Builders of feeders, conveyors and small screw drives need a compact AC servo motor with its own encoder and two flying leads. It turns one axis through a coupling, for long shifts, and often sits in a row of identical motors. The amplifier, machine cables and mounting plate already exist. The amplifier supplies three-phase 200 V and 5 V, and reads differential encoder signals.

A components maker will build 20,000 a year on its own small-motor lines. It has no clean room, and nobody to join winding ends one at a time.

| Need | Target or limit |
|---|---|
| Output | 100 W; 0.318 N m rated, 0.955 N m peak |
| Speed | 3000 rpm rated, 4500 rpm top |
| Shaft load | 78 N radial, 20 mm from the mounting face; 54 N thrust either way |
| Bearing life | 20,000 h at 3000 rpm under both loads |
| Duty | continuous at rated output in 40 °C air, on an aluminium plate 250 x 250 x 6 mm |
| Encoder signals | 2500 lines, index, three commutation signals |
| Protection | IP55, except where the shaft leaves |
| Length behind mounting face | 105 mm at most |
| Spacing in a row | 45 mm between axes |
| Height over cable exits, leads aside | 55 mm at most |
| Mass with connectors, without leads | 0.7 kg at most |
| Mounting face | 40 mm square; pilot 30 h7, 2.5 mm high; two M4 socket screws on a 46 mm circle, driven from behind with a straight key |
| Shaft end | 8 h6, 25 mm long, for a 3 x 3 x 14 mm key |
| Lead connectors | M17, outside thread; 4 power contacts, 17 signal contacts |

---

I start with what the shaft sees. At 3000 rpm, 0.318 N m is 100 W, and the peak is three times that. The 78 N load acts 20 mm outside the mounting face, so the front bearing will carry more than 78 N. The heat has one good way out, through the mounting face, so everything between the copper and that face should be metal or solid resin.

**Fitting the stator between the screws**

The M4 screws come from behind, so two opposite corners of the body must be open along its length. A 7 mm screw head on the 46 mm circle fits a groove 8 mm deep with a 5 mm root radius, with 0.45 mm to spare. With a 36 mm bore, that leaves 1.04 mm of housing wall under the groove.

That wall decides the housing. A single die-cast pot with its flange would save a joint, but 1° of draft over 53.5 mm takes 0.93 mm, nearly the whole wall. I use a straight 6063-T6 extrusion between two A380 die castings. Two M3 x 60 screws in the full corners tie them together. Spigots centre the castings, and a 2 mm dowel at each end clocks them.

For the winding I weigh a distributed one against coils on single teeth. With eight poles and three phases, a full-pitch distributed winding takes 24 slots. At a 21.8 mm bore that is a pitch of 2.85 mm, and a slot mouth wide enough for a winding needle takes 1.35 mm of it. The end turns would also cross each other. Twelve teeth with one coil each keep them short. Separate teeth would wind more densely, but they make twelve pieces to align, so the lamination is one ring.

The stack is 41 mm long, of 114 stamped sheets. Peak torque asks for 0.955 / (2π x 0.0107² x 0.041) = 32 kPa of shear in the air gap, which is reasonable for surface magnets. Each coil has 76 turns of 0.25 mm wire. Film liners and moulded insulators keep it from the iron, and a 1.1 mm lane stays open for the needle. I estimate 0.33 N m in the gap at 0.84 A and 0.958 N m at 2.5 A.

Nobody may join ends one by one. The winder therefore wraps each start and finish round one of 24 pins moulded into the rear insulator. All are dip-soldered at once, and a circuit-board ring over the pins puts four coils in series per phase and joins the phases in a star.

**Holding the stack and carrying its heat**

The bonded stack is ground to 36.05 mm, within 0.005 mm each way, and shrunk into a 36 JS6 bore: 0.037 to 0.063 mm tight. At 150 °C the frame opens by about 36 x 23e-6 x 130 = 0.108 mm, so the stack drops in against a shoulder. Full-load heat takes back about 0.029 mm. In the worst case 0.008 mm remains, which is 15 MPa of hoop stress in a 1 mm wall and 0.85 MPa on the stack. With friction of 0.1 that holds about 7 N m, against 0.955 N m at peak.

Copper loss is 3 x 0.84² x 10.4 ohm = 22 W cold. Hot, with iron loss, I estimate 33 W. At 2 K/W to the air through the specified plate, the winding rises 66 K, against 80 K for class B. The current density is high, 17 A/mm², so I fill the slots and end turns with epoxy under vacuum. The resin also anchors the phase terminals against a pull on the lead.

**The rotor**

Sixteen NdFeB magnets sit in two rows on sintered cores. Twelve slots and eight poles cog every 15°, so I set the rows 7.5° apart to cancel the main ripple. A dog and a notch on each core's face fix that angle. One core, turned over, serves both places. Both are pressed against a stop on the shaft before any brittle magnet goes on. A glass-fibre band brings the rotor to 21 mm and leaves a 0.4 mm gap. Brass rings at the ends take balancing putty.

**Which end holds the shaft**

The bearings are a 608 in front and a 626 behind, 62 mm between centres. The radial load gives 78 x 24.5 / 62 = 31 N at the rear and 109 N in front. One bearing must take thrust both ways. Fixing the front one needs a clamp plate behind it, and only 0.8 mm lies between its boss and the potted winding. So the rear bearing is fixed. A steel retainer clamps its outer ring, and the encoder hub clamps its inner ring. The front ring slides against a wave washer, 31 N/mm x 0.8 mm = 25 N.

The rear bearing then sees 54 + 25 = 79 N of thrust and 31 N radial, about 140 N equivalent. With a rating near 2.37 kN, (2370/140)³ million turns is about 27,000 h at 3000 rpm. The front one lasts longer.

The C45 shaft bends most at the front bearing's centre: 78 x 24.5 = 1911 N mm on 8 mm diameter is 38 MPa, reversed every turn. Trebled for the sharp shoulder behind the bearing, that is 114 MPa; C45 endures about 250 MPa. Peak torque puts 955 / 4 = 239 N on the key.

**Counting turns without a clean room**

An optical disc needs clean assembly, so I choose a magnetic encoder. A two-pole magnet sits on the shaft's axis, with an angle chip on the board facing it. The chip is set to 2500 lines, an index and commutation for eight poles. Two drivers send six differential pairs. A moulded holder in a bored register sets the board 2.2 mm from the magnet. The end-of-line station calibrates the chip and aligns its zero with phase U, so nothing is turned by hand.

**Leads, seals and closing up**

Both leads leave on the same side, because the row leaves no room beside the body. Three phase wires pass a rubber grommet in the frame. The earth wire ends on a tab of the rear bracket. The joint faces stay bare so that they conduct, and the sealant of these joints lies in the frame's chamfers. The encoder cable has a relief moulded on it, held in a slot of the PBT cover. Two noses on the cover seat on the bracket and squeeze the gasket from 1.25 to 1 mm.

The stator goes into the frame first and is potted there. The rotor enters from the front in a guide, with its front bearing on. Flange, rear bracket and tie screws follow, then hub, holder, board and cover. Slack in the encoder cores lets the cover stand off 25 mm while the plug is latched. Two screws therefore open the encoder for service, once their sealant is cut. The potted stator is replaced as a unit with its frame.

**Check against the brief**

- Rated output and torque: to be tested. The estimate leaves 0.012 N m for end leakage and drag. If they take more, the rated current must rise.
- Peak torque: to be tested. The shaft probably needs about 2.6 A, so the buyer must say whether the amplifier allows that. If not, the coils need more turns of thinner wire, as the slots are full.
- 4500 rpm: to be tested. I estimate 118 V of back-EMF, below the 200 V supply.
- Shaft loads: met by calculation, 114 MPa at the worst notch where 250 MPa is endured, with thrust held both ways.
- Bearing life: met by calculation, about 27,000 h for the 20,000 h asked, if the preload is kept below 34 N. The 2.37 kN rating must be confirmed with the bearing's supplier.
- Continuous duty at 40 °C: to be tested; 66 K estimated. There is no temperature sensor, so the amplifier's overload trip must guard the winding; its setting is still to be agreed.
- Encoder signals: not shown yet, only planned in format. I expect about 0.07° of error after calibration, some two steps of 0.036°. The board is drawn without its chips, which must be chosen, and whose pins and ratings must be checked against their data sheets before boards are ordered.
- IP55: to be tested. The shaft leaves through a plain 0.25 mm gap, which the brief exempts, and the connectors seal only when mated.
- Length: met, 94.1 mm of 105 mm with the label.
- Spacing: met, 40.1 mm wide with the label, at a 45 mm pitch.
- Height: met, 48 mm at the strain relief (limit 55 mm).
- Mass: met, about 0.62 kg with the connectors estimated; 0.7 kg is allowed.
- Mounting face, shaft end and connectors: met as specified: 40 mm square, pilot 30 h7 x 2.5 mm, M4 on 46 mm; 8 h6 x 25 mm, key 3 x 3 x 14 mm; M17, 4 and 17 contacts.
- Volume and labour: castings, mouldings and stampings suit 20,000 a year. The winding ends are soldered together in one dip, and no step needs a clean room.

The thin frame wall is still unproven. At the tight end of the shrink fit it averages 121 MPa and may yield slightly under the grooves. I expect it to keep its grip, but sample frames must be heated and measured. The stress there must be worked out before release; if the frames lose their grip, a smaller stack and bore must thicken the wall.

design.py (build123d, millimetres) builds the pieces and their assembly, and ends with product, the parts list, where each made piece names the folder of its shop programs. Its other words: bodies: what moves as one, the first standing still; joins: how the copies of a body hold; joints: a tree, each at 0 in the pose drawn; cables: drawn only; order: each copy with the way it comes from, and how far; show: about six seconds of the product at work; stands: false if it is held, hung or bolted down; mounted: what a wall, door or bench holds; carries: the load of its use; yearly: how many are made in a year; spec: the ratings, loads, sizes and flows of such a product; drives: what moves each axis; tools: tool points with their payload; tolerances: datums, sizes and fits that matter, by piece. Part 1 of 2:

FILE: design.py
"""AC servo motor, 100 W, 200 V class, 40 mm flange, with encoder and two flying leads.

Pieces are drawn with z along the shaft, pointing rearward, and y toward the cable side.
A station (..._AT) is a distance rearward from the mounting face.
"""
from functools import cache
from math import cos, radians, sin, tan

from build123d import *


# Body
SIDE, CORNER_R = 40, 2.5
GROOVE_OFF, GROOVE_R, GROOVE_EDGE_R = 12, 5, 1.2  # two corner grooves give an M4 screw and its key a way to the ears
FLANGE_L, FRAME_L, BRACKET_L, GASKET_GAP, COVER_L = 10, 53.5, 6, 1, 23.5
FRAME_AT = FLANGE_L
BRACKET_AT = FRAME_AT + FRAME_L
GASKET_AT = BRACKET_AT + BRACKET_L
COVER_AT = GASKET_AT + GASKET_GAP
REAR_AT = COVER_AT + COVER_L
DRAFT, CORE_DRAFT, LEAD_IN = 1, 3, 0.3
GATE_FLAT = 0.5  # on a moulded rim that enters a close bore; the gate's stub stays inside it
TIE_OFF, TIE_D, TIE_L, TIE_HOLE = 15, 3, 60, 3.4  # tie screws in the two full corners
TIE_SPOTS = [(-TIE_OFF, TIE_OFF), (TIE_OFF, -TIE_OFF)]
DOWEL_SPOT, DOWEL_D, DOWEL_L, DOWEL_OUT = (10.5, -17.5), 2, 6, 2  # ISO 2338; one in each end of the frame clocks flange and bracket
DOWEL_SEAT, DOWEL_PILOT, DOWEL_HOLE, DOWEL_ROOM = 1.98, 1.8, 2.1, 0.6  # reamed tight in the frame, free in the castings

# Front flange: the standard 40 mm servo face, pilot 30 h7 and two M4 holes on a circle of 46
PILOT_D, PILOT_L, MOUNT_PCD, MOUNT_HOLE, MOUNT_ANGLE, EAR_L, EAR_BLEND = 30, 2.5, 46, 4.3, 45, 5, 0.6
MOUTH_D, MOUTH_L, SHAFT_GAP_D = 12, 1, 8.5
SPIGOT_D, SPIGOT_BORE, SPIGOT_L = 35.97, 33.8, 1.5
FRONT_BOSS_D, FRONT_BOSS_END, FRONT_POCKET_AT, RIB_W = 26, 8.4, 3, 2
TIE_THREAD_L, TIE_DRILL_L = 5.5, 7.2

# Frame
FRAME_BORE, NOTCH_W, NOTCH_L, NOTCH_R = 36, 11, 8, 2
SHOULDER_BORE, SHOULDER_W = 35.5, 1  # the stator stops on it
MARK_D, MARK_DEPTH, MARK_PITCH = 4.8, 0.3, (16.8, 40)  # four round marks in the bottom face

# Rear bracket
TAB_FROM, TAB_TO, TAB_TOP, TAB_T, TAB_R = -3.7, -18.7, 26.7, 3.5, 2.5
EARTH_SPOT, EARTH_D, EARTH_L = (-15.3, 23.6), 3, 4
TIE_HEAD_BORE, TIE_HEAD_DEPTH, REAR_SPIGOT_L, LIP_BORE, LIP_T = 6, 4, 1.5, 16, 1.5
FLOOR_L = BRACKET_L + LIP_T  # the floor inside the register is the bearing's shoulder
REGISTER_D, REGISTER_BORE, REGISTER_L = 33.2, 30, 3.5  # bored to centre the holder; its outside centres the gasket
REAR_POCKET_D, REAR_POCKET_DEPTH, REAR_WEB_W = (23.2, 31), 4.4, 7
ENCODER_TURN = 30  # the board's header lies square to the cable exit
RETAINER_PCD, RETAINER_SCREW_D, RETAINER_SCREW_L, RETAINER_HOLE = 24, 2, 10, 2.4  # tightened to 0.15 N m
RETAINER_T, RETAINER_D, RETAINER_EAR_D, RETAINER_TURN = 2.28, 22, 6.4, -30  # its ears lie clear of the phase terminals
BEARING_PROUD = 0.15  # the outer ring stands so far out of its seat, and the retainer always clamps it

# Cover, gasket and labels
COVER_HALF, COVER_WALL, COVER_EDGE_R = 19.6, 1.5, 0.7
BOSS_FROM, BOSS_TO, BOSS_TOP = -4.5, -17.3, 22.2
COVER_PCD, COVER_ANGLE, COVER_SCREW_D, COVER_SCREW_L = 38.6, -30, 2.5, 25
RECESS_W, RECESS_DEPTH = 6.6, 3.2
POST_D, NOSE_D, POST_HOLE = 5.2, 4.5, 3.1  # the noses seat on the bracket and set the gasket's squeeze
SLOT_W, SLOT_L = 6.4, 20.3
GASKET_T, GASKET_PROUD, GASKET_BORE = 1.25, 0.3, 33.6
LABEL_SIZE, LABEL_DROP, LABEL_T, RATING_SIZE = (20.6, 17.2), 1.6, 0.1, (40, 20)

# Cable exits
EXIT_X, EXIT_AT = (BOSS_FROM + BOSS_TO) / 2, 87
PLATE_W, PLATE_T, PLATE_TAIL = 10, 1.2, 5
RELIEF_D, RELIEF_H, RELIEF_LEAN, RELIEF_SOCKET = 9.4, 5, 16, 4
RELIEF_SLITS, RELIEF_SLIT_W, RELIEF_SPINE, RELIEF_RIB = (1.8, 3.6), 0.8, 2.6, 1.4
KEEPER_W, KEEPER_T, RELIEF_SKIN, RELIEF_FOOT_D, RELIEF_FOOT_L = 8.2, 1.2, 0.5, 7.8, 4.2
FERRULE_BORE, FERRULE_T, FERRULE_FLANGE = 4, 0.3, 7  # crimped on the cable's braid; its flange is wider than the cover's slot
RELIEF_SQUEEZE = 0.15  # on each face where the relief's groove grips the cover's wall
ENCODER_CABLE_D, POWER_CABLE_D, WIRE_D, CORE_D = 7, 9.5, 1.7, 0.8
WIRE_AT, WIRE_PITCH = 60.2, 3.2
CUFF_L, CUFF_T = 7, 0.4  # heat-shrink on the power lead's sleeve, at its coupler
GROMMET_SIZE, GROMMET_T, TOWER_SIZE, TOWER_H, GROMMET_SQUEEZE = (15.4, 10), 1, (11.6, 3.4), 4, 0.1
BEAD_W = 2.5
LUG_T, LUG_D, LUG_BARREL_D, LUG_BARREL, LUG_RISE, LUG_SLEEVE_D, LUG_SLEEVE = 0.5, 5.5, 2.7, (4.5, 9.5), 6, 4, (4.5, 16.2)
LOCK_D, LOCK_BORE, LOCK_T, LOCK_TEETH = 6, 3.2, 0.4, 6  # DIN 6797 A

# Stator: 12 teeth, shrunk into the frame
# The fit stays tight with the frame at full-load heat, so it carries the torque and every sheet stays earthed.
TEETH, STATOR_D, STATOR_BORE, STACK_AT, STACK_L = 12, 36.05, 21.8, 13.5, 41
STATOR_SEAT_FIT, STATOR_BAND = "JS6", 0.005  # of the frame's bore, and each way on the stack's outside, which is ground after bonding
SHEET_T, SHEETS = 0.35, 114  # with their varnish; the stack is gauged to its length within 0.2, and takes a sheet more or less
SHEET_PITCH = (STACK_L - SHEET_T) / (SHEETS - 1)
STACK_END = STACK_AT + STACK_L
TOOTH_W, TOOTH_FROM, TOOTH_TO, SLOT_R = 2.6, 11.9, 15.9, 0.25
HALF_PITCH = 180 / TEETH
COMB_D, COMB_BORE, COMB_T, COMB_H, CHEEK_T, CHEEK_W = 35.2, 22, 1.5, 3.9, 0.9, (4, 3.2)
LINER_T, LINER_OVER = 0.125, COMB_T  # the liner runs out through the slot's mouth and both insulators: 1.5 from wire to iron by either way
NEEDLE_LANE = 1.1  # left between two coils, and between the liner's lips, for the winding needle
SLOT_MOUTH = NEEDLE_LANE + 2 * LINER_T
COIL_TURNS, COIL_WIRE, COIL_OHMS, COIL_BEND_R = 76, 0.25, 2.6, 0.3
PIN_SPOT, PIN_D, PIN_L, PIN_SEAT = (16.5, 1.6), 0.5, 4.2, 1.7  # moulded in; the winder wraps each coil's start and finish round a pin
PIN_POST, PIN_CHEEK_W, WRAP_L = (1.4, 5, 2.6), 1.8, 1  # the post: radial, across, high
RING_D, RING_T, RING_HOLE, PHASE_HOLE, PHASE_Y, TONGUE_PLAY = 35.2, 0.8, 0.7, 1, 12.8, 0.2
RING_AT = STACK_END + COMB_H
TAIL_D, BARREL_D, BARREL_L, CONDUCTOR_D = 0.8, 1.5, 2.2, 0.9  # crimp terminals of the phase wires
RESIN_NOSE_D, RESIN_FROM, RESIN_TO = 33.4, 9.2, 61.6  # the potting tool sets both ends from the frame's faces
RESIN_RECESS_AT, RESIN_CLEAR = 60.4, 0.6  # room for the bearing retainer

# Rotor: 8 poles in two rows
POLES, ROW_SKEW, ROW_L, CORE_OD, CORE_BORE, CORE_RIB = 8, 7.5, 21, 16.3, 10, (0.6, 0.4)
ROTOR_AT = STACK_AT + STACK_L / 2 - ROW_L
DOG_W, DOG_H, DOG_DRAFT, DOG_PLAY = 2.4, 0.8, 10, (0.04, 0.2)  # a dog and a notch in each core's face set the skew; play across and under it
MAGNET_L, MAGNET_CREST, MAGNET_EDGE, MAGNET_PLAY, ROTOR_D = 20.6, 2.2, 0.88, 0.04, 21
BALANCE_D, BALANCE_T, BALANCE_PLAY, BALANCE_PCD, BALANCE_HOLE = 20.6, 1.21, 0.1, 16.6, 1.5

# Shaft: 8 h6 with a keyway for a parallel key ISO 773 A 3 x 3 x 14
SHAFT_D, SHAFT_OUT, KEY_W, KEY_L, KEY_SEAT, KEY_FROM_TIP, CENTRE_D = 8, 25, 3, 14, 1.8, 2, 2
KEYWAY_W = 2.973  # P9 is 2.969 to 2.994; held low, it grips the narrowest h9 key of 2.975
# With 78 N across the shaft and 54 N along it, on top of the preload, the fixed 626 lasts 27,000 hours at 3000 rpm (ISO 281).
FRONT_BEARING, REAR_BEARING = (8, 22, 7, 12.5, 13), (6, 19, 6, 10.2, 10.7)  # 608 and 626: bore, outside, width, and where the rings meet
BEARING_GRIP, CORE_GRIP, SLIP = 0.005, 0.018, 0.02
CORE_SEAT_FIT = (0.015, 0.024)  # 10 p6, in the cores' bores of H6
WASHER_GAP, WASHER_D, WASHER_BORE, WASHER_T, WASHER_FREE, WAVES = 1, 21.6, 16, 0.2, 1.8, 3  # 31 N/mm, so 25 N as fitted
COLLAR_D, STOP_D, STOP_AT, SEAT_END, NECK_D, TAIL_L = 11, 12.5, 9.5, 57, 9, 2  # the cores are pressed home on the stop
COLLAR_AT = WASHER_GAP + FRONT_BEARING[2]
HUB_AT = BRACKET_AT + REAR_BEARING[2]
STUD_D, STUD_L, STUD_THREAD_L, STUD_DRILL_L = 3, 8, 5.5, 7.5  # half of it stands out of the shaft and takes the hub

HUB_D, HUB_L, HUB_NOSE_D, HUB_NOSE_L, HUB_BORE_L, HUB_FLATS = 12, 8.8, NECK_D, 3.8, 2.3, 10
DISC_D, DISC_T, DISC_SEAT, DISC_PLAY = 8, 3, 2.5, 0.1  # 120 mT at the angle chip, which needs 30
HOLDER_AT = BRACKET_AT + FLOOR_L
HOLDER_D, HOLDER_WALL, HOLDER_L, HOLDER_POST_D, HOLDER_HOLE, HOLDER_NOTCH = 29.9, 2, 10, 4.2, 2.4, (5, 2.6)
# Register, pegs and placing leave the chip within 0.25 of the axis, which costs 0.03 degrees before it is calibrated.
PEG_D, PEG_L, PEG_PCD, PEG_HOLE, FOOT_PEG_ANGLE, BOARD_PEG_ANGLES = 1.5, 1.4, 27.6, 1.6, 60, (-90, -140)
BOARD_D, BOARD_T, BOARD_PCD, BOARD_SCREW_D, BOARD_SCREW_L, BOARD_HOLE = 32, 1.6, 25, 2, 16, 2.2
BOARD_AT = HOLDER_AT + HOLDER_L
WAYS, WAY_PITCH, HEADER_SIZE, HEADER_Y, HEADER_MOUTH, PLUG_SIZE, PLUG_OUT = 15, 1.25, (22, 4.05, 4.25), 6.5, 2.45, (20, 5.7, 3), 2.5  # JST GH
LOOP_RUN, LOOP_R = 11, 2.6  # the cores leave the plug away from the exit and fold back: slack to lift the cover by 25

# Couplers: M17 x 1 round connectors with an outside thread
COUPLER_D, COUPLER_L, COUPLER_BORE, COUPLER_THREAD = 21, 54, 14, (17, 1, 44, 6)  # thread: diameter, pitch, start, turns
NUT_L, NUT_FLATS, NUT_FLAT_L, NUT_MOUTH, NUT_THREAD_D, GRIP_END = 11, 19, 7, 11, 17, 38
SHELL_FROM, NUT_FLOOR, SEAL_L, SEAL_SQUEEZE = 4, 1.5, 10, 0.2  # the nut squeezes the gland seal's collar on the shell
ORING_AT, ORING_BORE, ORING_CORD, ORING_COLLAR, INSERT_FROM, INSERT_TO = 42, 16, 1.5, (19, 1), 32, 44
POWER_PINS, SIGNAL_PINS = (1.5, [(4, 7)]), (0.8, [(11, 10), (6, 5.4)])  # diameter, and the count on each circle


def polar(r, angle):
    return r * cos(radians(angle)), r * sin(radians(angle))


def turned(point, angle):
    c, s = polar(1, angle)
    return (point[0] * c - point[1] * s, point[0] * s + point[1] * c, *point[2:])


def pair(pcd, angle):
    return [polar(pcd / 2, angle), polar(pcd / 2, angle + 180)]


MOUNT_SPOTS = pair(MOUNT_PCD, MOUNT_ANGLE)
COVER_SPOTS = pair(COVER_PCD, COVER_ANGLE)
RETAINER_SPOTS = pair(RETAINER_PCD, RETAINER_TURN)
BOARD_SPOTS = pair(BOARD_PCD, ENCODER_TURN)
FOOT_PEG_SPOT = polar(PEG_PCD / 2, ENCODER_TURN + FOOT_PEG_ANGLE)
PHASE_SPOTS = [(k * WIRE_PITCH, PHASE_Y) for k in (1, 0, -1)]  # U, V, W
TOOTH_PINS = [(PIN_SPOT[0], side * PIN_SPOT[1]) for side in (-1, 1)]  # start, finish
PIN_SPOTS = [turned(p, k * 360 / TEETH) for k in range(TEETH) for p in TOOTH_PINS]
UP = (Align.CENTER, Align.CENTER, Align.MIN)
DOWN = (Align.CENTER, Align.CENTER, Align.MAX)


def rounded(corners):
    """A polygon from corners (x, y) or (x, y, radius)."""
    with BuildSketch() as shape:
        Polygon(*[c[:2] for c in corners], align=None)
        for x, y, r in (c for c in corners if len(c) > 2):
            fillet(shape.vertices().sort_by_distance((x, y, 0))[0], r)
    face = shape.face()
    return face if face.normal_at().Z > 0 else -face


def body_corners(inset=0.0, top=()):
    """The motor's section: a square with two grooved corners. top: more corners on the cable side."""
    h, g = SIDE / 2 - inset, GROOVE_OFF - inset
    half = [(h, -h, CORNER_R - inset), (h, g, GROOVE_EDGE_R), (g, g, GROOVE_R + inset), (g, h, GROOVE_EDGE_R)]
    return [*half, *top, *[turned(c, 180) for c in half]]


def cover_corners(inset=0.0):
    """The cover's rim: the motor's section with the cable boss."""
    step = SIDE / 2 - COVER_HALF + inset
    h, near, far, top = SIDE / 2 - step, BOSS_FROM - inset, BOSS_TO + inset, BOSS_TOP - inset
    corners = body_corners(step, [(near, h, 0.4), (near, top, 1.3), (far, top, 1.3), (far, h, 0.3)])
    corners[-4] = (-h, h, 1.8)
    return corners


def drafted(plan, length, angle=DRAFT):
    """A flat outline drawn out along z; it narrows by the angle as it goes."""
    with BuildPart() as prism:
        extrude(plan, abs(length), dir=(0, 0, length))
        draft(prism.faces().filter_by(Plane.XY, reverse=True), Plane(plan.center(), z_dir=(0, 0, length)), angle)
    return prism.part


def drill_point(d):
    return d / 2 / tan(radians(59))


def lathe(profile):
    """A round body from its half section (r, z)."""
    with BuildPart() as body:
        with BuildSketch(Plane.XZ):
            Polygon(*profile, align=None)
        revolve(axis=Axis.Z)
    return body.part


def tapped_hole(d, pitch, thread, depth):
    """The room of a blind tapped hole, from z = 0 downward."""
    return stepped_hole(d, thread, d - pitch, depth)


def stepped_hole(d, length, core, depth):
    """The room of a blind hole that is opened up to d along length, from z = 0 downward."""
    return lathe([(0, 0), (d / 2, 0), (d / 2, -length), (core / 2, -length), (core / 2, -depth), (0, -depth - drill_point(core))])


def dowel_hole():
    """The room in a casting for the frame's dowel, from z = 0 downward."""
    r, depth = DOWEL_HOLE / 2, DOWEL_OUT + DOWEL_ROOM
    return lathe([(0, 0), (r + LEAD_IN, 0), (r, -LEAD_IN), (r, -depth), (0, -depth - drill_point(DOWEL_HOLE))])


# ---------------------------------------------------------------- housing

@cache
def flange_body(front=0.0, rear=FLANGE_L):
    """The flange's outside as cast; it is widest at the back of the ears."""
    with BuildPart() as body:
        with BuildSketch(Plane.XY.offset(EAR_L)):
            RectangleRounded(SIDE, SIDE, CORNER_R)
        extrude(amount=front - EAR_L, taper=DRAFT)
        add(drafted(Pos(0, 0, EAR_L) * rounded(body_corners()), rear - EAR_L))
        with BuildSketch(Plane.XZ.offset(-GROOVE_OFF - GROOVE_R)):  # a blend runs round the root of each ear
            with Locations((GROOVE_OFF, EAR_L)):
                Rectangle(2 * EAR_BLEND, 2 * EAR_BLEND)
                with Locations((EAR_BLEND, EAR_BLEND)):
                    Circle(EAR_BLEND, mode=Mode.SUBTRACT)
        root = Wire([e for e in (Pos(0, 0, EAR_L) * rounded(body_corners())).edges() if min(e.center().X, e.center().Y) > GROOVE_OFF - 0.1
                     and max(e.center().X, e.center().Y) < SIDE / 2 - GROOVE_EDGE_R])
        blend = sweep(path=root, mode=Mode.PRIVATE)
        with PolarLocations(0, 2):
            add(blend)
    return body.part


@cache
def flange_pocket():
    """Cored room round the bearing boss, with four ribs"""
    top, lean = FLANGE_L + SPIGOT_L + 1, tan(radians(CORE_DRAFT))
    outer = lambda z: SPIGOT_BORE / 2 + (z - RESIN_FROM) * lean
    boss = FRONT_BOSS_D / 2
    with BuildPart() as room:
        with BuildSketch(Plane.XZ):
            add(rounded([(0, top), (0, FRONT_BOSS_END), (boss, FRONT_BOSS_END, 0.5), (boss + (FRONT_BOSS_END - FRONT_POCKET_AT) * lean, FRONT_POCKET_AT, 1),
                         (outer(FRONT_POCKET_AT), FRONT_POCKET_AT, 1), (outer(top), top)]))
        revolve(axis=Axis.Z)
        with BuildSketch(Plane.XY.offset(FRONT_BOSS_END - 1)):
            with PolarLocations(boss + 2, 4):
                Rectangle(7, RIB_W)
        extrude(amount=-FRONT_BOSS_END, taper=-CORE_DRAFT, mode=Mode.SUBTRACT)
    return room.part


def make_front_flange():
    seat, c, end = FRONT_BEARING[1] / 2, LEAD_IN, FLANGE_L + SPIGOT_L
    with BuildPart() as flange:
        add(flange_body())
        add(lathe([(0, -PILOT_L), (PILOT_D / 2 - c, -PILOT_L), (PILOT_D / 2, c - PILOT_L), (PILOT_D / 2, 0), (0, 0)]))  # pilot
        add(lathe([(0, FLANGE_L), (SPIGOT_D / 2, FLANGE_L), (SPIGOT_D / 2, end - c), (SPIGOT_D / 2 - c, end), (0, end)]))  # spigot
        add(flange_pocket(), mode=Mode.SUBTRACT)
        add(lathe([(0, -PILOT_L), (MOUTH_D / 2, -PILOT_L), (MOUTH_D / 2, MOUTH_L - PILOT_L), (SHAFT_GAP_D / 2, MOUTH_L - PILOT_L), (SHAFT_GAP_D / 2, 0), (seat, 0),
                   (seat, FRONT_BOSS_END - c), (seat + c, FRONT_BOSS_END), (0, FRONT_BOSS_END)]), mode=Mode.SUBTRACT)  # shaft gap and bearing seat H7
        with Locations(Plane.XY.offset(EAR_L)), Locations(*MOUNT_SPOTS):
            CounterSinkHole(MOUNT_HOLE / 2, MOUNT_HOLE / 2 + c, EAR_L, 90)
        with Locations(*[(*p, FLANGE_L) for p in TIE_SPOTS]):
            add(tapped_hole(TIE_D, 0.5, TIE_THREAD_L, TIE_DRILL_L), mode=Mode.SUBTRACT)
        with Locations((*DOWEL_SPOT, FLANGE_L)):
            add(dowel_hole(), mode=Mode.SUBTRACT)
    return flange.part


def make_frame():
    with BuildPart() as frame:
        extrude(rounded(body_corners()), FRAME_L)
        with Locations(*TIE_SPOTS):
            Hole(TIE_HOLE / 2)
        Hole(FRAME_BORE / 2)
        chamfer(frame.edges().filter_by(GeomType.CIRCLE).filter_by(lambda e: abs(e.radius - FRAME_BORE / 2) < 0.01), LEAD_IN)
        with BuildSketch(Plane.XY.offset(STACK_AT - FRAME_AT)):
            Circle(FRAME_BORE / 2)
            Circle(SHOULDER_BORE / 2, mode=Mode.SUBTRACT)
        extrude(amount=-SHOULDER_W)
        with BuildSketch(Plane.XZ.offset(-SIDE / 2)):  # notch for the grommet
            with Locations((0, FRAME_L)):
                RectangleRounded(NOTCH_W, 2 * NOTCH_L, NOTCH_R)
        extrude(amount=SIDE / 8, mode=Mode.SUBTRACT)
        with BuildSketch(Plane.XZ.offset(SIDE / 2)):
            with Locations((0, FRAME_L / 2)), GridLocations(*MARK_PITCH, 2, 2):
                Circle(MARK_D / 2)
        extrude(amount=-MARK_DEPTH, mode=Mode.SUBTRACT)
        with Locations(Pos(*DOWEL_SPOT) * Rot(180, 0, 0), (*DOWEL_SPOT, FRAME_L)):
            add(stepped_hole(DOWEL_SEAT, DOWEL_L - DOWEL_OUT, DOWEL_PILOT, DOWEL_L - DOWEL_OUT + DOWEL_ROOM), mode=Mode.SUBTRACT)
    return frame.part


def make_dowel():
    with BuildPart() as dowel:
        Cylinder(DOWEL_D / 2, DOWEL_L, align=UP)
        chamfer(dowel.edges().filter_by(GeomType.CIRCLE), DOWEL_D / 10)
    return dowel.part


@cache
def bracket_body(front=0.0, stock=0.0):
    """The rear bracket as cast, without its spigot; it is widest at the gasket face. stock: left in the register's bore."""
    rear, lean = Plane.XY.offset(BRACKET_L), tan(radians(CORE_DRAFT))
    bore, outer, top = REGISTER_BORE / 2, REGISTER_D / 2 - REGISTER_L * lean, BRACKET_L + REGISTER_L
    wall = [(bore - stock, top - LEAD_IN - stock), (bore - stock - (top - FLOOR_L) * lean * bool(stock), FLOOR_L)]
    with BuildPart() as body:
        add(drafted(rear * rounded(body_corners()), front - BRACKET_L))
        foot = SIDE / 2 - CORNER_R
        add(drafted(rear * rounded([(TAB_FROM, foot), (TAB_FROM, TAB_TOP, 1), (TAB_TO, TAB_TOP, TAB_R), (TAB_TO, foot)]), -TAB_T))  # earth tab
        add(lathe([(0, BRACKET_L), (REGISTER_D / 2, BRACKET_L), (outer, top - LEAD_IN), (outer - LEAD_IN, top),
                   (bore + LEAD_IN, top), *wall, (0, FLOOR_L)]))  # register and floor
    return body.part


@cache
def bracket_pockets():
    """Four cored pockets between the screw webs"""
    with BuildSketch(Plane.XY.offset(-1)) as plan:
        Circle(REAR_POCKET_D[1] / 2)
        Circle(REAR_POCKET_D[0] / 2, mode=Mode.SUBTRACT)
        for angle in (ENCODER_TURN, RETAINER_TURN):
            Rectangle(SIDE, REAR_WEB_W, rotation=angle, mode=Mode.SUBTRACT)
        fillet(plan.vertices(), 1.4)
    with BuildPart() as pockets:
        add([drafted(face, REAR_POCKET_DEPTH + 1, CORE_DRAFT) for face in plan.sketch.faces()])
        fillet(pockets.edges().group_by(Axis.Z)[-1], 0.8)
    return pockets.part


def make_rear_bracket():
    seat, width, c, spigot = REAR_BEARING[1] / 2, REAR_BEARING[2], LEAD_IN, SPIGOT_D / 2
    with BuildPart() as bracket:
        add(bracket_body())
        add(lathe([(spigot - 1.5, 0), (spigot - 1.5, -REAR_SPIGOT_L), (spigot - c, -REAR_SPIGOT_L), (spigot, c - REAR_SPIGOT_L), (spigot, 0)]))  # spigot
        add(bracket_pockets(), mode=Mode.SUBTRACT)
        add(lathe([(0, 0), (spigot - 1.5, 0), (spigot - 1.5, BEARING_PROUD), (seat + c, BEARING_PROUD), (seat, BEARING_PROUD + c), (seat, width),
                   (LIP_BORE / 2, width), (LIP_BORE / 2, FLOOR_L), (0, FLOOR_L)]), mode=Mode.SUBTRACT)  # bearing seat H7
        with Locations(Plane.XY.offset(BRACKET_L)), Locations(*TIE_SPOTS):
            CounterBoreHole(TIE_HOLE / 2, TIE_HEAD_BORE / 2, TIE_HEAD_DEPTH, BRACKET_L)
        for spots, d in ((COVER_SPOTS, COVER_SCREW_D), (RETAINER_SPOTS, RETAINER_HOLE), (BOARD_SPOTS, BOARD_SCREW_D), ([EARTH_SPOT], EARTH_D), ([FOOT_PEG_SPOT], PEG_HOLE)):
            with Locations(*spots):
                Cylinder(d / 2, FLOOR_L, align=UP, mode=Mode.SUBTRACT)
        with Locations(Pos(*DOWEL_SPOT) * Rot(180, 0, 0)):
            add(dowel_hole(), mode=Mode.SUBTRACT)
    return bracket.part


def retainer_corners(room=0.0):
    """A lozenge with round ends and flanks."""
    ear, flank, reach = RETAINER_EAR_D / 2 + room, RETAINER_D / 2 + room, RETAINER_PCD / 2
    slope = (flank - ear) / reach
    tip, side = reach + ear / slope, flank / (1 - slope ** 2) ** 0.5
    return [(tip, 0, ear), (0, side, flank), (-tip, 0, ear), (0, -side, flank)]


def make_bearing_retainer():
    with BuildPart() as retainer:
        extrude(rounded(retainer_corners()), RETAINER_T)
        Hole(LIP_BORE / 2)
        with Locations(*pair(RETAINER_PCD, 0)):
            Hole(RETAINER_SCREW_D / 2)
    return retainer.part


def side_slot(width, spot):
    """A round-ended slot from a cover screw out through the nearer side."""
    with BuildSketch() as slot:
        with Locations((spot[0] + (5 if spot[0] >= 0 else -5), spot[1])):
            SlotCenterToCenter(10, width)
    return slot.face()


def exit_slot_corners(play=0.0):
    """The tapered slot for the strain relief, across (x) and along (z) the cover."""
    wide, narrow, end = SLOT_W / 2 - play, SLOT_W / 2 - play - SLOT_L * tan(radians(DRAFT)), SLOT_L - play
    return [(wide, 0), (narrow, end, 1), (-narrow, end, 1), (-wide, 0)]


@cache
def cover_skin():
    with BuildPart() as skin:
        add(drafted(rounded(cover_corners()), COVER_L))
        fillet(skin.edges().group_by(Axis.Z)[-1], COVER_EDGE_R)
    return skin.part


@cache
def cover_room():
    """The cover's hollow, with the screw posts standing in it and the slot for the strain relief"""
    h, g, depth = COVER_HALF - COVER_WALL, GROOVE_OFF - (SIDE / 2 - COVER_HALF) - COVER_WALL, COVER_L - COVER_WALL
    near, far, top, groove_r = BOSS_FROM - COVER_WALL, BOSS_TO + COVER_WALL, BOSS_TOP - COVER_WALL, GROOVE_R + 1.2
    with BuildPart() as room:
        add(drafted(rounded([(h, -h, 1.2), (h, g, 1), (g, g, groove_r), (g, h, 1), (near, h, 1), (near, top, 1), (far, top, 1), (far, h, 0.8), (-h, h, 1.2),
                             (-h, -g, 1), (-g, -g, groove_r), (-g, -h, 1)]), depth))
        fillet(room.edges().group_by(Axis.Z)[-1], 0.5)
        for spot in COVER_SPOTS:
            add(drafted(side_slot(POST_D, spot), COVER_L, -DRAFT / 2), mode=Mode.SUBTRACT)
            add(drafted(Pos(0, 0, depth - RECESS_DEPTH) * side_slot(RECESS_W + 2 * COVER_WALL - 0.6, spot), RECESS_DEPTH + 1, -DRAFT), mode=Mode.SUBTRACT)
        extrude(Plane.XZ.offset(-h) * Pos(EXIT_X, 0) * rounded(exit_slot_corners()), -SIDE / 8)
    return room.part


@cache
def cover_pins():
    """The two screw recesses with their holes."""
    floor = COVER_L - RECESS_DEPTH
    with BuildPart() as pins:
        for spot in COVER_SPOTS:
            add(drafted(Pos(0, 0, floor) * side_slot(RECESS_W, spot), RECESS_DEPTH + 1, -DRAFT))
        with BuildSketch(Plane.XY.offset(floor)):
            with Locations(*COVER_SPOTS):
                Circle(POST_HOLE / 2)
        extrude(amount=-floor - GASKET_GAP, taper=DRAFT / 2)
    return pins.part


def make_encoder_cover():
    with BuildPart() as cover:
        add(cover_skin())
        add(cover_room(), mode=Mode.SUBTRACT)
        with BuildSketch():
            with Locations(*COVER_SPOTS):
                Circle(NOSE_D / 2)
        extrude(amount=-GASKET_GAP, taper=DRAFT)
        add(cover_pins(), mode=Mode.SUBTRACT)
    return cover.part


def make_gasket():
    with BuildPart() as gasket:
        with BuildSketch() as plan:
            add(rounded(cover_corners(-GASKET_PROUD)))
            Circle(GASKET_BORE / 2, mode=Mode.SUBTRACT)
            SlotCenterToCenter(COVER_PCD, NOSE_D + 0.1, rotation=COVER_ANGLE, mode=Mode.SUBTRACT)
            fillet([v for v in plan.face().inner_wires()[0].vertices() if abs(Vector(v).length - GASKET_BORE / 2) < 0.01], 0.8)
        extrude(amount=GASKET_T)
    return gasket.part


# ---------------------------------------------------------------- cable exits

def relief_axis():
    return Plane.XY.rotated((0, RELIEF_LEAN, 0))


def make_strain_relief():
    """Moulded on the cable and its ferrule. x runs toward the shaft from the cable's centre; z = 0 lies on the cover's boss."""
    rim = EXIT_AT - COVER_AT
    neck = [(rim - along, across, *r) for across, along, *r in exit_slot_corners(-RELIEF_SQUEEZE)]
    with BuildPart() as relief:
        with BuildSketch(relief_axis().offset(-2)):
            Circle(RELIEF_D / 2)
        extrude(amount=RELIEF_H + 2)
        fillet(relief.faces().sort_by(Axis.Z)[-1].edges(), 0.3)
        for height in RELIEF_SLITS:  # slits fore and aft let it bend with the cable; a skin under them keeps it tight
            with BuildSketch(relief_axis().offset(height + RELIEF_SLIT_W / 2)):
                with GridLocations(RELIEF_D / 2 + RELIEF_SPINE, 0, 2, 1):
                    Rectangle(RELIEF_D / 2, RELIEF_D + 1)
                Circle(ENCODER_CABLE_D / 2 + RELIEF_SKIN, mode=Mode.SUBTRACT)
                Rectangle(RELIEF_D, RELIEF_RIB, align=(Align.MAX, Align.CENTER), mode=Mode.SUBTRACT)  # a rib runs up its back
            extrude(amount=-RELIEF_SLIT_W, mode=Mode.SUBTRACT)
        split(bisect_by=Plane.XY.offset(PLATE_T / 2))
        with Locations(((rim - PLATE_TAIL) / 2, 0, -RELIEF_SQUEEZE)):
            Box(rim + PLATE_TAIL, PLATE_W, PLATE_T + RELIEF_SQUEEZE, align=UP)
        extrude(rounded(neck), -COVER_WALL)
        with Locations(((rim - PLATE_TAIL) / 2, 0, RELIEF_SQUEEZE - COVER_WALL)):  # keeper under the cover's wall
            Box(rim + PLATE_TAIL, KEEPER_W, KEEPER_T + RELIEF_SQUEEZE, align=DOWN)
        foot = relief_axis().offset(-RELIEF_FOOT_L) * Cylinder(RELIEF_FOOT_D / 2, RELIEF_FOOT_L, align=UP, mode=Mode.PRIVATE)
        add(foot.split(Plane.XY.offset(-COVER_WALL), Keep.BOTTOM))  # the ferrule's flange bears on it
        with BuildSketch(relief_axis().offset(RELIEF_H - RELIEF_SOCKET)):
            Circle(ENCODER_CABLE_D / 2)
        extrude(amount=RELIEF_H, mode=Mode.SUBTRACT)
        with Locations(relief_axis()):
            Cylinder(FERRULE_BORE / 2 + FERRULE_T, 2 * RELIEF_H, mode=Mode.SUBTRACT)
    return relief.part


def make_cable_ferrule():
    """z runs along the relief's axis, from the cover's boss"""
    bore, top, foot = FERRULE_BORE / 2, RELIEF_H - RELIEF_SOCKET, -RELIEF_FOOT_L
    return lathe([(bore, top), (bore, foot - FERRULE_T), (FERRULE_FLANGE / 2, foot - FERRULE_T), (FERRULE_FLANGE / 2, foot), (bore + FERRULE_T, foot), (bore + FERRULE_T, top)])


def make_power_grommet():
    """z = 0 lies on the frame, y = 0 against the rear bracket."""
    wires = BRACKET_AT - WIRE_AT
    wide, long = NOTCH_W / 2 + GROMMET_SQUEEZE, NOTCH_L + GROMMET_SQUEEZE
    with BuildPart() as grommet:
        with BuildSketch():
            RectangleRounded(*GROMMET_SIZE, 0.5, align=(Align.CENTER, Align.MIN))
        extrude(amount=GROMMET_T)
        with BuildSketch(Plane.XY.offset(GROMMET_T)):
            with Locations((0, wires)):
                RectangleRounded(*TOWER_SIZE, 0.6)
        extrude(amount=TOWER_H)
        extrude(rounded([(wide, 0), (wide, long, NOTCH_R), (-wide, long, NOTCH_R), (-wide, 0)]), (FRAME_BORE - SIDE) / 2)
        with Locations(*[(x, wires) for x, _ in PHASE_SPOTS]):
            Hole(WIRE_D / 2 - GROMMET_SQUEEZE)
    return grommet.part


def make_grommet_sealant():
    with BuildPart() as bead:
        for height, spread in ((0, BEAD_W), (0.55, BEAD_W * 0.7), (GROMMET_T, 0.3)):
            with BuildSketch(Plane.XY.offset(height)):
                with Locations((0, GROMMET_SIZE[1] / 2)):
                    RectangleRounded(GROMMET_SIZE[0] + 2 * spread, GROMMET_SIZE[1] + 2 * spread, 0.5 + spread)
        loft()
        with BuildSketch():
            RectangleRounded(*GROMMET_SIZE, 0.5, align=(Align.CENTER, Align.MIN))
        extrude(amount=GROMMET_T, mode=Mode.SUBTRACT)
    return bead.part


def screw_sealant(capped):
    """Sealant round a cover screw's head; the recess opens toward +x."""
    head, open_side = PAN_HEADS[COVER_SCREW_D], COVER_HALF - COVER_L * tan(radians(DRAFT)) - COVER_SPOTS[0][0]
    with BuildPart() as seal:
        add(drafted(side_slot(RECESS_W, (0, 0)), RECESS_DEPTH - 0.1, -DRAFT))
        split(bisect_by=Plane.YZ.offset(open_side), keep=Keep.BOTTOM)
        add(drafted(Pos(0, 0, 0.6) * side_slot(RECESS_W - 0.8, (0, 0)), RECESS_DEPTH, -5), mode=Mode.SUBTRACT)
        if capped:
            add(pan_head(head[0] + 0.3, head[1] + 0.3))
        add(pan_head(*head), mode=Mode.SUBTRACT)
    return seal.part


def make_screw_cap():
    return screw_sealant(True)


def make_screw_collar():
    return screw_sealant(False)


def label(size):
    with BuildPart() as foil:
        with BuildSketch():
            RectangleRounded(*size, 1.3)
        extrude(amount=LABEL_T)
    return foil.part


def make_warning_label():
    return label(LABEL_SIZE)


def make_rating_label():
    return label(RATING_SIZE)


def make_earth_lug():
    """z = 0 lies on the tab; the barrel runs along x."""
    with BuildPart() as lug:
        with BuildSketch():
            Circle(LUG_D / 2)
            Rectangle(LUG_BARREL[0] + 1, LUG_BARREL_D - 0.8, align=(Align.MIN, Align.CENTER))
            Circle(EARTH_D / 2 + 0.1, mode=Mode.SUBTRACT)
        extrude(amount=LUG_T)
        split(bisect_by=Plane.YZ.offset(LUG_BARREL[0]), keep=Keep.BOTTOM)
        with Locations((LUG_BARREL[0], 0)):  # the tongue rises into the barrel
            Box(LUG_T, LUG_BARREL_D - 0.8, (LUG_SLEEVE_D - WIRE_D) / 2 - 0.1, align=(Align.MAX, Align.CENTER, Align.MIN))
        with BuildSketch(Plane.YZ.offset(LUG_BARREL[0])):
            with Locations((0, LUG_SLEEVE_D / 2)):
                Circle(LUG_BARREL_D / 2)
                Circle(WIRE_D / 2, mode=Mode.SUBTRACT)
        extrude(amount=LUG_BARREL[1] - LUG_BARREL[0])
    return lug.part


def make_earth_washer():  # its teeth are drawn pressed flat
    with BuildPart() as washer:
        with BuildSketch():
            Circle(LOCK_D / 2)
            Circle(LOCK_BORE / 2, mode=Mode.SUBTRACT)
            with PolarLocations(LOCK_D / 2, LOCK_TEETH):
                Rectangle(1.4, 1.2, mode=Mode.SUBTRACT)
        extrude(amount=LOCK_T)
    return washer.part


def make_lug_sleeve():
    barrel, length, r = LUG_BARREL[1] - LUG_BARREL[0], LUG_SLEEVE[1] - LUG_SLEEVE[0], LUG_SLEEVE_D / 2
    return lathe([(LUG_BARREL_D / 2, 0), (r, 0), (r, barrel + 1), (r - 0.3, barrel + 3), (r - 0.3, length),
                  (WIRE_D / 2 + 0.3, length), (WIRE_D / 2 + 0.3, barrel), (LUG_BARREL_D / 2, barrel)])


# Heat-shrink over the splice of the power lead: length along it, rise, diameter
SHRINK_ROWS = [(0, -1.9, 8.4), (5, -0.9, 7.9), (10, -0.1, 7.9), (15, 0.2, 9.8), (20, 0.6, 10.4),
               (25, 0.9, 10.6), (30, 1.1, 10.8), (35, 1.1, 10.8), (40, 0.9, 10.8), (45.5, 0.6, 10.8)]
SHRINK_WALL = 0.6


def make_heat_shrink():
    with BuildPart() as tube:
        for wall, mode in ((0, Mode.ADD), (SHRINK_WALL, Mode.SUBTRACT)):
            for along, rise, d in SHRINK_ROWS:
                with BuildSketch(Plane.XY.offset(along)):
                    with Locations((0, rise)):
                        Circle(d / 2 - wall)
            loft(ruled=True, mode=mode)
    return tube.part


def make_lead_cuff():
    return ring(POWER_CABLE_D, POWER_CABLE_D + 2 * CUFF_T, CUFF_L)


# ---------------------------------------------------------------- stator

def slot_corners(inner, inset=0.0):
    """A slot on the x axis, from its mouth at radius inner; inset from the iron."""
    near, far, flank, mouth, r = TOOTH_FROM + inset, TOOTH_TO - inset, TOOTH_W / 2 + inset, SLOT_MOUTH / 2 - inset, SLOT_R - inset
    tip = (near * sin(radians(HALF_PITCH)) - mouth) / cos(radians(HALF_PITCH))
    half = [(inner, -mouth), *[turned(c, -HALF_PITCH) for c in ((near, tip), (near, flank, r), (far, flank, r))]]
    return [*half, (far / cos(radians(HALF_PITCH)), 0, r), *[(c[0], -c[1], *c[2:]) for c in reversed(half)]]


def stator_section(outside, bore):
    with BuildSketch() as section:
        Circle(outside / 2)
        Circle(bore / 2, mode=Mode.SUBTRACT)
        slot = rounded(slot_corners(bore / 2 - 1))
        with PolarLocations(0, TEETH, HALF_PITCH):
            add(slot, mode=Mode.SUBTRACT)
    return section.face()


def make_lamination():
    with BuildPart() as sheet:
        extrude(stator_section(STATOR_D, STATOR_BORE), SHEET_T)
    return sheet.part


@cache
def make_slot_liner():
    with BuildPart() as liner:
        extrude(rounded(slot_corners(STATOR_BORE / 2) + slot_corners(STATOR_BORE / 2, LINER_T)[::-1]), STACK_L + 2 * LINER_OVER)
    return liner.part


def insulator(outside, cheek_width):
    """A plate with two cheeks on each tooth, which keep the end turns in place."""
    with BuildPart() as comb:
        extrude(stator_section(COMB_D, COMB_BORE), COMB_T)
        with BuildSketch(Plane.XY.offset(COMB_T)):
            with PolarLocations(TOOTH_FROM, TEETH):
                Rectangle(CHEEK_T, CHEEK_W[0], align=(Align.MAX, Align.CENTER))
            with PolarLocations(TOOTH_TO, TEETH):
                Rectangle(CHEEK_T, cheek_width, align=(Align.MIN, Align.CENTER))
            Circle(COMB_BORE / 2, mode=Mode.SUBTRACT)
            Circle(outside / 2, mode=Mode.INTERSECT)
        extrude(amount=COMB_H - COMB_T)
    return comb.part


@cache
def make_end_insulator():
    with BuildPart() as comb:
        add(insulator(RESIN_NOSE_D, CHEEK_W[1]))
        split(bisect_by=Plane.YZ.offset(COMB_D / 2 - GATE_FLAT), keep=Keep.BOTTOM)
    return comb.part


def insulator_with_posts():
    """A post on each tooth holds two pins."""
    with BuildPart() as comb:
        add(insulator(COMB_D, PIN_CHEEK_W))
        with BuildSketch(Plane.XY.offset(COMB_T)):
            with PolarLocations(TOOTH_TO, TEETH):
                Rectangle(*PIN_POST[:2], align=(Align.MIN, Align.CENTER))
        extrude(amount=PIN_POST[2] - COMB_T)
    return comb.part


def make_winding_pin():
    r = PIN_D / 2
    return lathe([(0, 0), (r, 0), (r, PIN_L - r), (r / 2, PIN_L), (0, PIN_L)])


PIN_SEATS = [Pos(*p, PIN_POST[2] - PIN_SEAT) for p in PIN_SPOTS]


@cache
def make_terminal_insulator():
    with BuildPart() as comb:
        add(insulator_with_posts())
        with Locations(*PIN_SEATS):
            add(make_winding_pin(), mode=Mode.SUBTRACT)
    return comb.part


@cache
def make_coil():
    """The turns round the tooth on the x axis, and their ends wrapped on the pins; z = 0 is the middle of the stack"""
    start, depth = TOOTH_FROM + LINER_T, TOOTH_TO - TOOTH_FROM - 2 * LINER_T
    window = (TOOTH_W + 2 * LINER_T, STACK_L + 2 * COMB_T)
    build = start * tan(radians(HALF_PITCH)) - NEEDLE_LANE / 2 / cos(radians(HALF_PITCH)) - window[0] / 2
    with BuildPart() as coil:
        with BuildSketch(Plane.YZ.offset(start)):
            RectangleRounded(window[0] + 2 * build, window[1] + 2 * build, COIL_BEND_R + build)
        extrude(amount=depth, taper=-HALF_PITCH)
        with BuildSketch(Plane.YZ.offset(start)):
            RectangleRounded(*window, COIL_BEND_R)
        extrude(amount=depth, mode=Mode.SUBTRACT)
        with BuildSketch(Plane.XY.offset(STACK_L / 2 + PIN_POST[2])):
            with Locations(*TOOTH_PINS):
                Circle(PIN_D / 2 + COIL_WIRE)
                Rectangle(PIN_SPOT[0] - TOOTH_TO + 2 * LINER_T, COIL_WIRE, align=(Align.MAX, Align.CENTER))
                Circle(PIN_D / 2 + SLIP, mode=Mode.SUBTRACT)
        extrude(amount=WRAP_L)
    return coil.part


def ring_holes():
    return [(p, RING_HOLE) for p in PIN_SPOTS] + [(p, PHASE_HOLE) for p in PHASE_SPOTS]


def ring_outline():
    """The connection ring's outside; its tongue enters the frame's notch and clocks the stator."""
    with BuildSketch() as outline:
        Circle(RING_D / 2)
        RectangleRounded(NOTCH_W - TONGUE_PLAY, FRAME_BORE / 2, LEAD_IN, align=(Align.CENTER, Align.MIN))
        fillet([v for v in outline.vertices() if v.Y > 0 and abs(Vector(v).length - RING_D / 2) < 0.01], 0.5)
    return outline.face()


@cache
def make_connection_ring():
    with BuildPart() as board:
        with BuildSketch():
            add(ring_outline())
            Circle(COMB_BORE / 2, mode=Mode.SUBTRACT)
            for spot, d in ring_holes():
                with Locations(spot):
                    Circle(d / 2, mode=Mode.SUBTRACT)
        extrude(amount=RING_T)
    return board.part


@cache
def make_phase_terminal():
    """A crimp barrel along y, and its tail through the ring; z = 0 is the wire's axis"""
    with BuildPart() as terminal:
        with BuildSketch(Plane.XZ.offset(TAIL_D * 0.75)):
            Circle(BARREL_D / 2)
        extrude(amount=-BARREL_L - TAIL_D * 0.75)
        with BuildSketch(Plane.XZ.offset(-BARREL_L)):
            Circle(CONDUCTOR_D / 2)
        extrude(amount=BARREL_L - TAIL_D / 2, mode=Mode.SUBTRACT)
        Cylinder(TAIL_D / 2, WIRE_AT - RING_AT + LEAD_IN, align=DOWN)
    return terminal.part


TOOTH_PLACES = [Rot(0, 0, k * 360 / TEETH) for k in range(TEETH)]
LINER_PLACES = [Pos(0, 0, STACK_AT - LINER_OVER) * Rot(0, 0, HALF_PITCH) * turn for turn in TOOTH_PLACES]
COIL_PLACES = [Pos(0, 0, STACK_AT + STACK_L / 2) * turn for turn in TOOTH_PLACES]
COMB_PLACES = [Pos(0, 0, STACK_AT) * Rot(180, 0, 0), Pos(0, 0, STACK_END)]
PIN_PLACES = [COMB_PLACES[1] * seat for seat in PIN_SEATS]
TERMINAL_PLACES = [Pos(*p, WIRE_AT) for p in PHASE_SPOTS]

def make_encapsulation():
    """Resin, drawn in under vacuum with the stator in its frame: round the end turns and the ring, and through every slot. z = 0 is the mounting face"""
    front, rear = STACK_AT - COMB_T, STACK_END + COMB_T
    with BuildSketch() as lane:
        add(rounded(slot_corners(STATOR_BORE / 2, LINER_T)))
        Rectangle(STATOR_D, NEEDLE_LANE, mode=Mode.INTERSECT)
    with BuildPart() as resin:
        for d, start, end in ((RESIN_NOSE_D, RESIN_FROM, front), (FRAME_BORE - 2 * SLIP, rear, RESIN_TO)):
            with BuildSketch(Plane.XY.offset(start)):
                Circle(d / 2)
                Circle(STATOR_BORE / 2, mode=Mode.SUBTRACT)
            extrude(amount=end - start)
        with BuildSketch(Plane.XY.offset(front)):
            with PolarLocations(0, TEETH, HALF_PITCH):
                add(lane.sketch)
        extrude(amount=rear - front)
        add([COMB_PLACES[0] * make_end_insulator(), COMB_PLACES[1] * make_terminal_insulator()], mode=Mode.SUBTRACT)
        add([place * make_coil() for place in COIL_PLACES], mode=Mode.SUBTRACT)
        with BuildSketch(Plane.XY.offset(RING_AT)):
            add(ring_outline())
            Circle(COMB_BORE / 2, mode=Mode.SUBTRACT)
        extrude(amount=RING_T, mode=Mode.SUBTRACT)
        with Locations(*PIN_PLACES):
            Cylinder(PIN_D / 2 + 2 * SLIP, PIN_L, align=UP, mode=Mode.SUBTRACT)
        extrude(Pos(0, 0, RESIN_RECESS_AT) * Rot(0, 0, RETAINER_TURN) * rounded(retainer_corners(RESIN_CLEAR)), RESIN_TO - RESIN_RECESS_AT, mode=Mode.SUBTRACT)
        add([place * make_phase_terminal() for place in TERMINAL_PLACES], mode=Mode.SUBTRACT)  # cast in, so the lead's pull ends in the resin
        with BuildSketch(Plane.XZ.offset(-PHASE_Y - BARREL_L)):
            with Locations(*[(x, WIRE_AT) for x, _ in PHASE_SPOTS]):
                Circle(WIRE_D / 2)
        extrude(amount=PHASE_Y - FRAME_BORE / 2, mode=Mode.SUBTRACT)
    return resin.solids().sort_by(SortBy.VOLUME)[-1]  # the terminals' barrels are full of wire


# ---------------------------------------------------------------- rotor

def shaft_steps():
    """The shaft's diameters from the tip rearward: (diameter, from, to)."""
    return [(SHAFT_D - 0.004, -SHAFT_OUT, WASHER_GAP), (FRONT_BEARING[0] + BEARING_GRIP, WASHER_GAP, COLLAR_AT), (COLLAR_D, COLLAR_AT, STOP_AT), (STOP_D, STOP_AT, ROTOR_AT),
            (CORE_BORE + CORE_GRIP, ROTOR_AT, SEAT_END), (NECK_D, SEAT_END, BRACKET_AT), (REAR_BEARING[0] + BEARING_GRIP, BRACKET_AT, HUB_AT),
            (REAR_BEARING[0] - SLIP, HUB_AT, HUB_AT + TAIL_L)]


def make_shaft():
    """z = 0 lies in the mounting face."""
    steps, end = shaft_steps(), HUB_AT + TAIL_L
    with BuildPart() as shaft:
        add(lathe([(0, -SHAFT_OUT), *[(d / 2, z) for d, *ends in steps for z in ends], (0, end)]))
        rims = shaft.edges().filter_by(GeomType.CIRCLE).group_by(Axis.Z)
        chamfer([max(group, key=lambda e: e.radius) for group in rims if any(abs(group[0].arc_center.Z - z) < 0.01 for z in (-SHAFT_OUT, STOP_AT, SEAT_END, end))], LEAD_IN)
        with BuildSketch(Plane.YZ.offset(SHAFT_D / 2 - KEY_SEAT)):
            with Locations((0, KEY_FROM_TIP + KEY_L / 2 - SHAFT_OUT)):
                SlotOverall(KEY_L, KEYWAY_W, rotation=90)
        extrude(amount=KEY_W, mode=Mode.SUBTRACT)
        add(lathe([(0, -SHAFT_OUT), (CENTRE_D / 2, -SHAFT_OUT), (0, CENTRE_D / 2 / tan(radians(30)) - SHAFT_OUT)]), mode=Mode.SUBTRACT)  # centre hole
        with Locations((0, 0, end)):
            add(tapped_hole(STUD_D, 0.5, STUD_THREAD_L, STUD_DRILL_L), mode=Mode.SUBTRACT)
    return shaft.part


def make_key():
    with BuildPart() as key:
        with BuildSketch():
            SlotOverall(KEY_L, KEY_W)
        extrude(amount=KEY_W)
        chamfer(key.edges().filter_by(Plane.XY), 0.2)
    return key.part


def core_section(bore=CORE_BORE):
    with BuildSketch() as section:
        Circle(CORE_OD / 2)
        with PolarLocations(CORE_OD / 2, POLES, 180 / POLES):  # ribs space the magnets
            Rectangle(2 * CORE_RIB[1], CORE_RIB[0])
        Circle(bore / 2, mode=Mode.SUBTRACT)
    return section.face()


def dog(across=0.0, under=0.0):
    """A radial tooth with sloping flanks along +y, standing on z = 0."""
    foot, high = (DOG_W + across) / 2, DOG_H + under
    top = foot - high * tan(radians(DOG_DRAFT))
    with BuildPart() as tooth:
        with BuildSketch(Plane.XZ):
            Polygon((-foot, 0), (foot, 0), (top, high), (-top, high), align=None)
        extrude(amount=-CORE_OD)
    return tooth.part


def core_blank(bore):
    """Two cores meet dog to notch, the second turned over, so each is set off by half the skew."""
    face = Pos(0, 0, ROW_L) * Rot(0, 0, ROW_SKEW / 2)
    with BuildPart() as core:
        extrude(core_section(bore), ROW_L)
        for end, side in ((0, 1), (ROW_L, -1)):  # lead-ins
            add(lathe([(0, end), (CORE_BORE / 2 + LEAD_IN, end), (CORE_BORE / 2, end + side * LEAD_IN), (0, end + side * LEAD_IN)]), mode=Mode.SUBTRACT)
        add(face * dog() & Pos(0, 0, ROW_L) * ring(CORE_BORE + 2 * LEAD_IN, CORE_OD, DOG_H))
        add(face * Rot(180, 0, 0) * dog(*DOG_PLAY), mode=Mode.SUBTRACT)
    return core.part


def make_rotor_core():
    return core_blank(CORE_BORE)


def make_magnet():
    """A bread-loaf arc on the x axis"""
    seat, side = CORE_OD / 2 + MAGNET_PLAY, CORE_RIB[0] / 2 + MAGNET_PLAY
    foot, tip = (turned(((r * r - side * side) ** 0.5, -side), 180 / POLES) for r in (seat, seat + MAGNET_EDGE))
    with BuildPart() as magnet:
        with BuildSketch():
            with BuildLine():
                ThreePointArc((foot[0], -foot[1]), (seat, 0), foot)
                Line(foot, tip)
                ThreePointArc(tip, (CORE_OD / 2 + MAGNET_CREST, 0), (tip[0], -tip[1]))
                Line((tip[0], -tip[1]), (foot[0], -foot[1]))
            make_face()
        extrude(amount=MAGNET_L)
    return magnet.part


def ring(bore, outside, length):
    with BuildPart() as body:
        with BuildSketch():
            Circle(outside / 2)
            Circle(bore / 2, mode=Mode.SUBTRACT)
        extrude(amount=length)
    return body.part


def make_magnet_band():  # epoxy fills the valleys under it
    return ring(CORE_OD + 2 * MAGNET_CREST, ROTOR_D, 2 * ROW_L)


def balance_ring(seat):
    with BuildPart() as disc:
        add(ring(seat + BALANCE_PLAY, BALANCE_D, BALANCE_T))
        with PolarLocations(BALANCE_PCD / 2, POLES):
            Hole(BALANCE_HOLE / 2)
    return disc.part


def make_balance_ring():
    return balance_ring(CORE_BORE)


def make_front_balance_ring():  # it goes on over the shaft's stop, after the cores
    return balance_ring(STOP_D)


def ball_row(bearing, play=0.0):
    bore, outside, width, _, _ = bearing
    return Pos(0, 0, width / 2) * Solid.make_torus((bore + outside) / 4, 0.14 * (outside - bore) + play)


def inner_ring(bearing):
    bore, _, width, outside, _ = bearing
    with BuildPart() as race:
        add(ring(bore, outside, width))
        chamfer(race.edges().filter_by(GeomType.CIRCLE).sort_by(SortBy.RADIUS)[:2], LEAD_IN)
        add(ball_row(bearing, SLIP), mode=Mode.SUBTRACT)
    return race.part


def outer_ring(bearing):
    """The outer ring with its seals and its row of balls."""
    _, outside, width, _, bore = bearing
    r, lip, c = outside / 2, 0.415 * outside, LEAD_IN
    half = [(bore / 2, c), (lip, c), (lip, 0), (r - c, 0), (r, c)]
    with BuildPart() as race:
        add(lathe(half + [(x, width - z) for x, z in reversed(half)]))
        add(ball_row(bearing))
    return race.part


def make_wave_washer():  # at its free height
    swing, count = (WASHER_FREE - WASHER_T) / 2, 12 * WAVES
    wave = [(360 * k / count, swing * cos(radians(360 * WAVES * k / count)) - WASHER_T / 2) for k in range(count)]
    rims = [Edge.make_spline([(*polar(d / 2, a), z) for a, z in wave], periodic=True, parameters=list(range(count + 1))) for d in (WASHER_BORE, WASHER_D)]
    with BuildPart() as washer:
        add(Solid.extrude(Face.make_surface_from_curves(*rims), (0, 0, WASHER_T)))
    return washer.part


# ---------------------------------------------------------------- encoder

def make_encoder_hub():
    """A nut that clamps the rear bearing's inner ring and carries the code magnet"""
    bore, c, floor, pocket = REAR_BEARING[0] / 2, LEAD_IN, HUB_L - DISC_SEAT, (DISC_D + DISC_PLAY) / 2
    with BuildPart() as hub:
        with BuildSketch(Plane.XZ):
            Polygon((bore + c, 0), (HUB_NOSE_D / 2, 0), (HUB_NOSE_D / 2, HUB_NOSE_L), (HUB_D / 2 - c, HUB_NOSE_L),
                    (HUB_D / 2, HUB_NOSE_L + c), (HUB_D / 2, HUB_L - c), (HUB_D / 2 - c, HUB_L),
                    (pocket + c, HUB_L), (pocket, HUB_L - c), (pocket, floor),
                    (STUD_D / 2, floor), (STUD_D / 2, HUB_BORE_L), (bore, HUB_BORE_L), (bore, c), align=None)
        revolve(axis=Axis.Z)
        with Locations((0, 0, HUB_NOSE_L)), PolarLocations(HUB_FLATS / 2, 2):  # spanner flats
            Box(HUB_D, HUB_D, HUB_L, align=(Align.MIN, Align.CENTER, Align.MIN), mode=Mode.SUBTRACT)
    return hub.part


def make_code_magnet():
    with BuildPart() as disc:
        Cylinder(DISC_D / 2, DISC_T, align=UP)
        chamfer(disc.edges().filter_by(GeomType.CIRCLE), 0.2)
    return disc.part


def holder_notches():
    """Room for the heads of the retainer's screws."""
    with BuildPart() as notches:
        with BuildSketch():
            with PolarLocations(HOLDER_D / 2 - HOLDER_WALL / 2, 2, RETAINER_TURN - ENCODER_TURN):
                Rectangle(3 * HOLDER_WALL, HOLDER_NOTCH[0])
        extrude(amount=HOLDER_NOTCH[1], taper=CORE_DRAFT)
    return notches.part


def make_sensor_holder():
    with BuildPart() as holder:
        for d, mode in ((HOLDER_D, Mode.ADD), (HOLDER_D - 2 * HOLDER_WALL, Mode.SUBTRACT)):
            with BuildSketch():
                Circle(d / 2)
            extrude(amount=HOLDER_L, taper=DRAFT, mode=mode)
        with BuildSketch():
            with Locations(*pair(BOARD_PCD, 0)):
                Circle(HOLDER_POST_D / 2)
        extrude(amount=HOLDER_L, taper=-DRAFT / 2)
        with BuildSketch():
            with Locations(*pair(BOARD_PCD, 0)):
                Circle(HOLDER_HOLE / 2)
        extrude(amount=HOLDER_L, taper=DRAFT / 2, mode=Mode.SUBTRACT)
        add(holder_notches(), mode=Mode.SUBTRACT)
        with BuildSketch():  # flat for the gate
            with Locations((0, HOLDER_D / 2 - GATE_FLAT)):
                Rectangle(HOLDER_D, HOLDER_WALL, align=(Align.CENTER, Align.MIN))
        extrude(amount=HOLDER_L, taper=-DRAFT, mode=Mode.SUBTRACT)
        with BuildSketch(Plane.XY.offset(HOLDER_L)):  # two pegs locate the board
            with Locations(*[polar(PEG_PCD / 2, a) for a in BOARD_PEG_ANGLES]):
                Circle(PEG_D / 2)
        extrude(amount=PEG_L, taper=CORE_DRAFT)
        with BuildSketch():  # one peg clocks the holder on the bracket
            with Locations(turned(FOOT_PEG_SPOT, -ENCODER_TURN)):
                Circle(PEG_D / 2)
        extrude(amount=-PEG_L, taper=CORE_DRAFT)
    return holder.part


def board_holes():
    return [(p, BOARD_HOLE) for p in pair(BOARD_PCD, 0)] + [(polar(PEG_PCD / 2, a), PEG_HOLE) for a in BOARD_PEG_ANGLES]


def make_encoder_board():
    with BuildPart() as board:
        with BuildSketch():
            Circle(BOARD_D / 2)
            for spot, d in board_holes():
                with Locations(spot):
                    Circle(d / 2, mode=Mode.SUBTRACT)
        extrude(amount=BOARD_T)
    return board.part


WAY_X = [(k - (WAYS - 1) / 2) * WAY_PITCH for k in range(WAYS)]
PLUG_Z = (HEADER_SIZE[2] - PLUG_SIZE[2]) / 2


def plug_body(grip=0.0):
    """The plug with its key rib; y = 0 is the header's mouth."""
    with BuildPart() as plug:
        with Locations((0, PLUG_OUT, PLUG_Z)):
            Box(PLUG_SIZE[0] + grip, PLUG_SIZE[1], PLUG_SIZE[2], align=(Align.CENTER, Align.MAX, Align.MIN))
        with Locations((PLUG_SIZE[0] / 3, PLUG_OUT, PLUG_Z + PLUG_SIZE[2])):
            Box(1, PLUG_SIZE[1], 0.3, align=(Align.CENTER, Align.MAX, Align.MIN))
    return plug.part


def make_header():
    with BuildPart() as header:
        Box(*HEADER_SIZE, align=(Align.CENTER, Align.MAX, Align.MIN))
        add(plug_body(), mode=Mode.SUBTRACT)
    return header.part


def make_plug():
    with BuildPart() as plug:
        add(plug_body(2 * SLIP))
        with BuildSketch(Plane.XZ.offset(-PLUG_OUT)):
            with Locations(*[(x, HEADER_SIZE[2] / 2) for x in WAY_X]):
                Rectangle(CORE_D + 0.1, 1.6)
        extrude(amount=2, mode=Mode.SUBTRACT)
    return plug.part
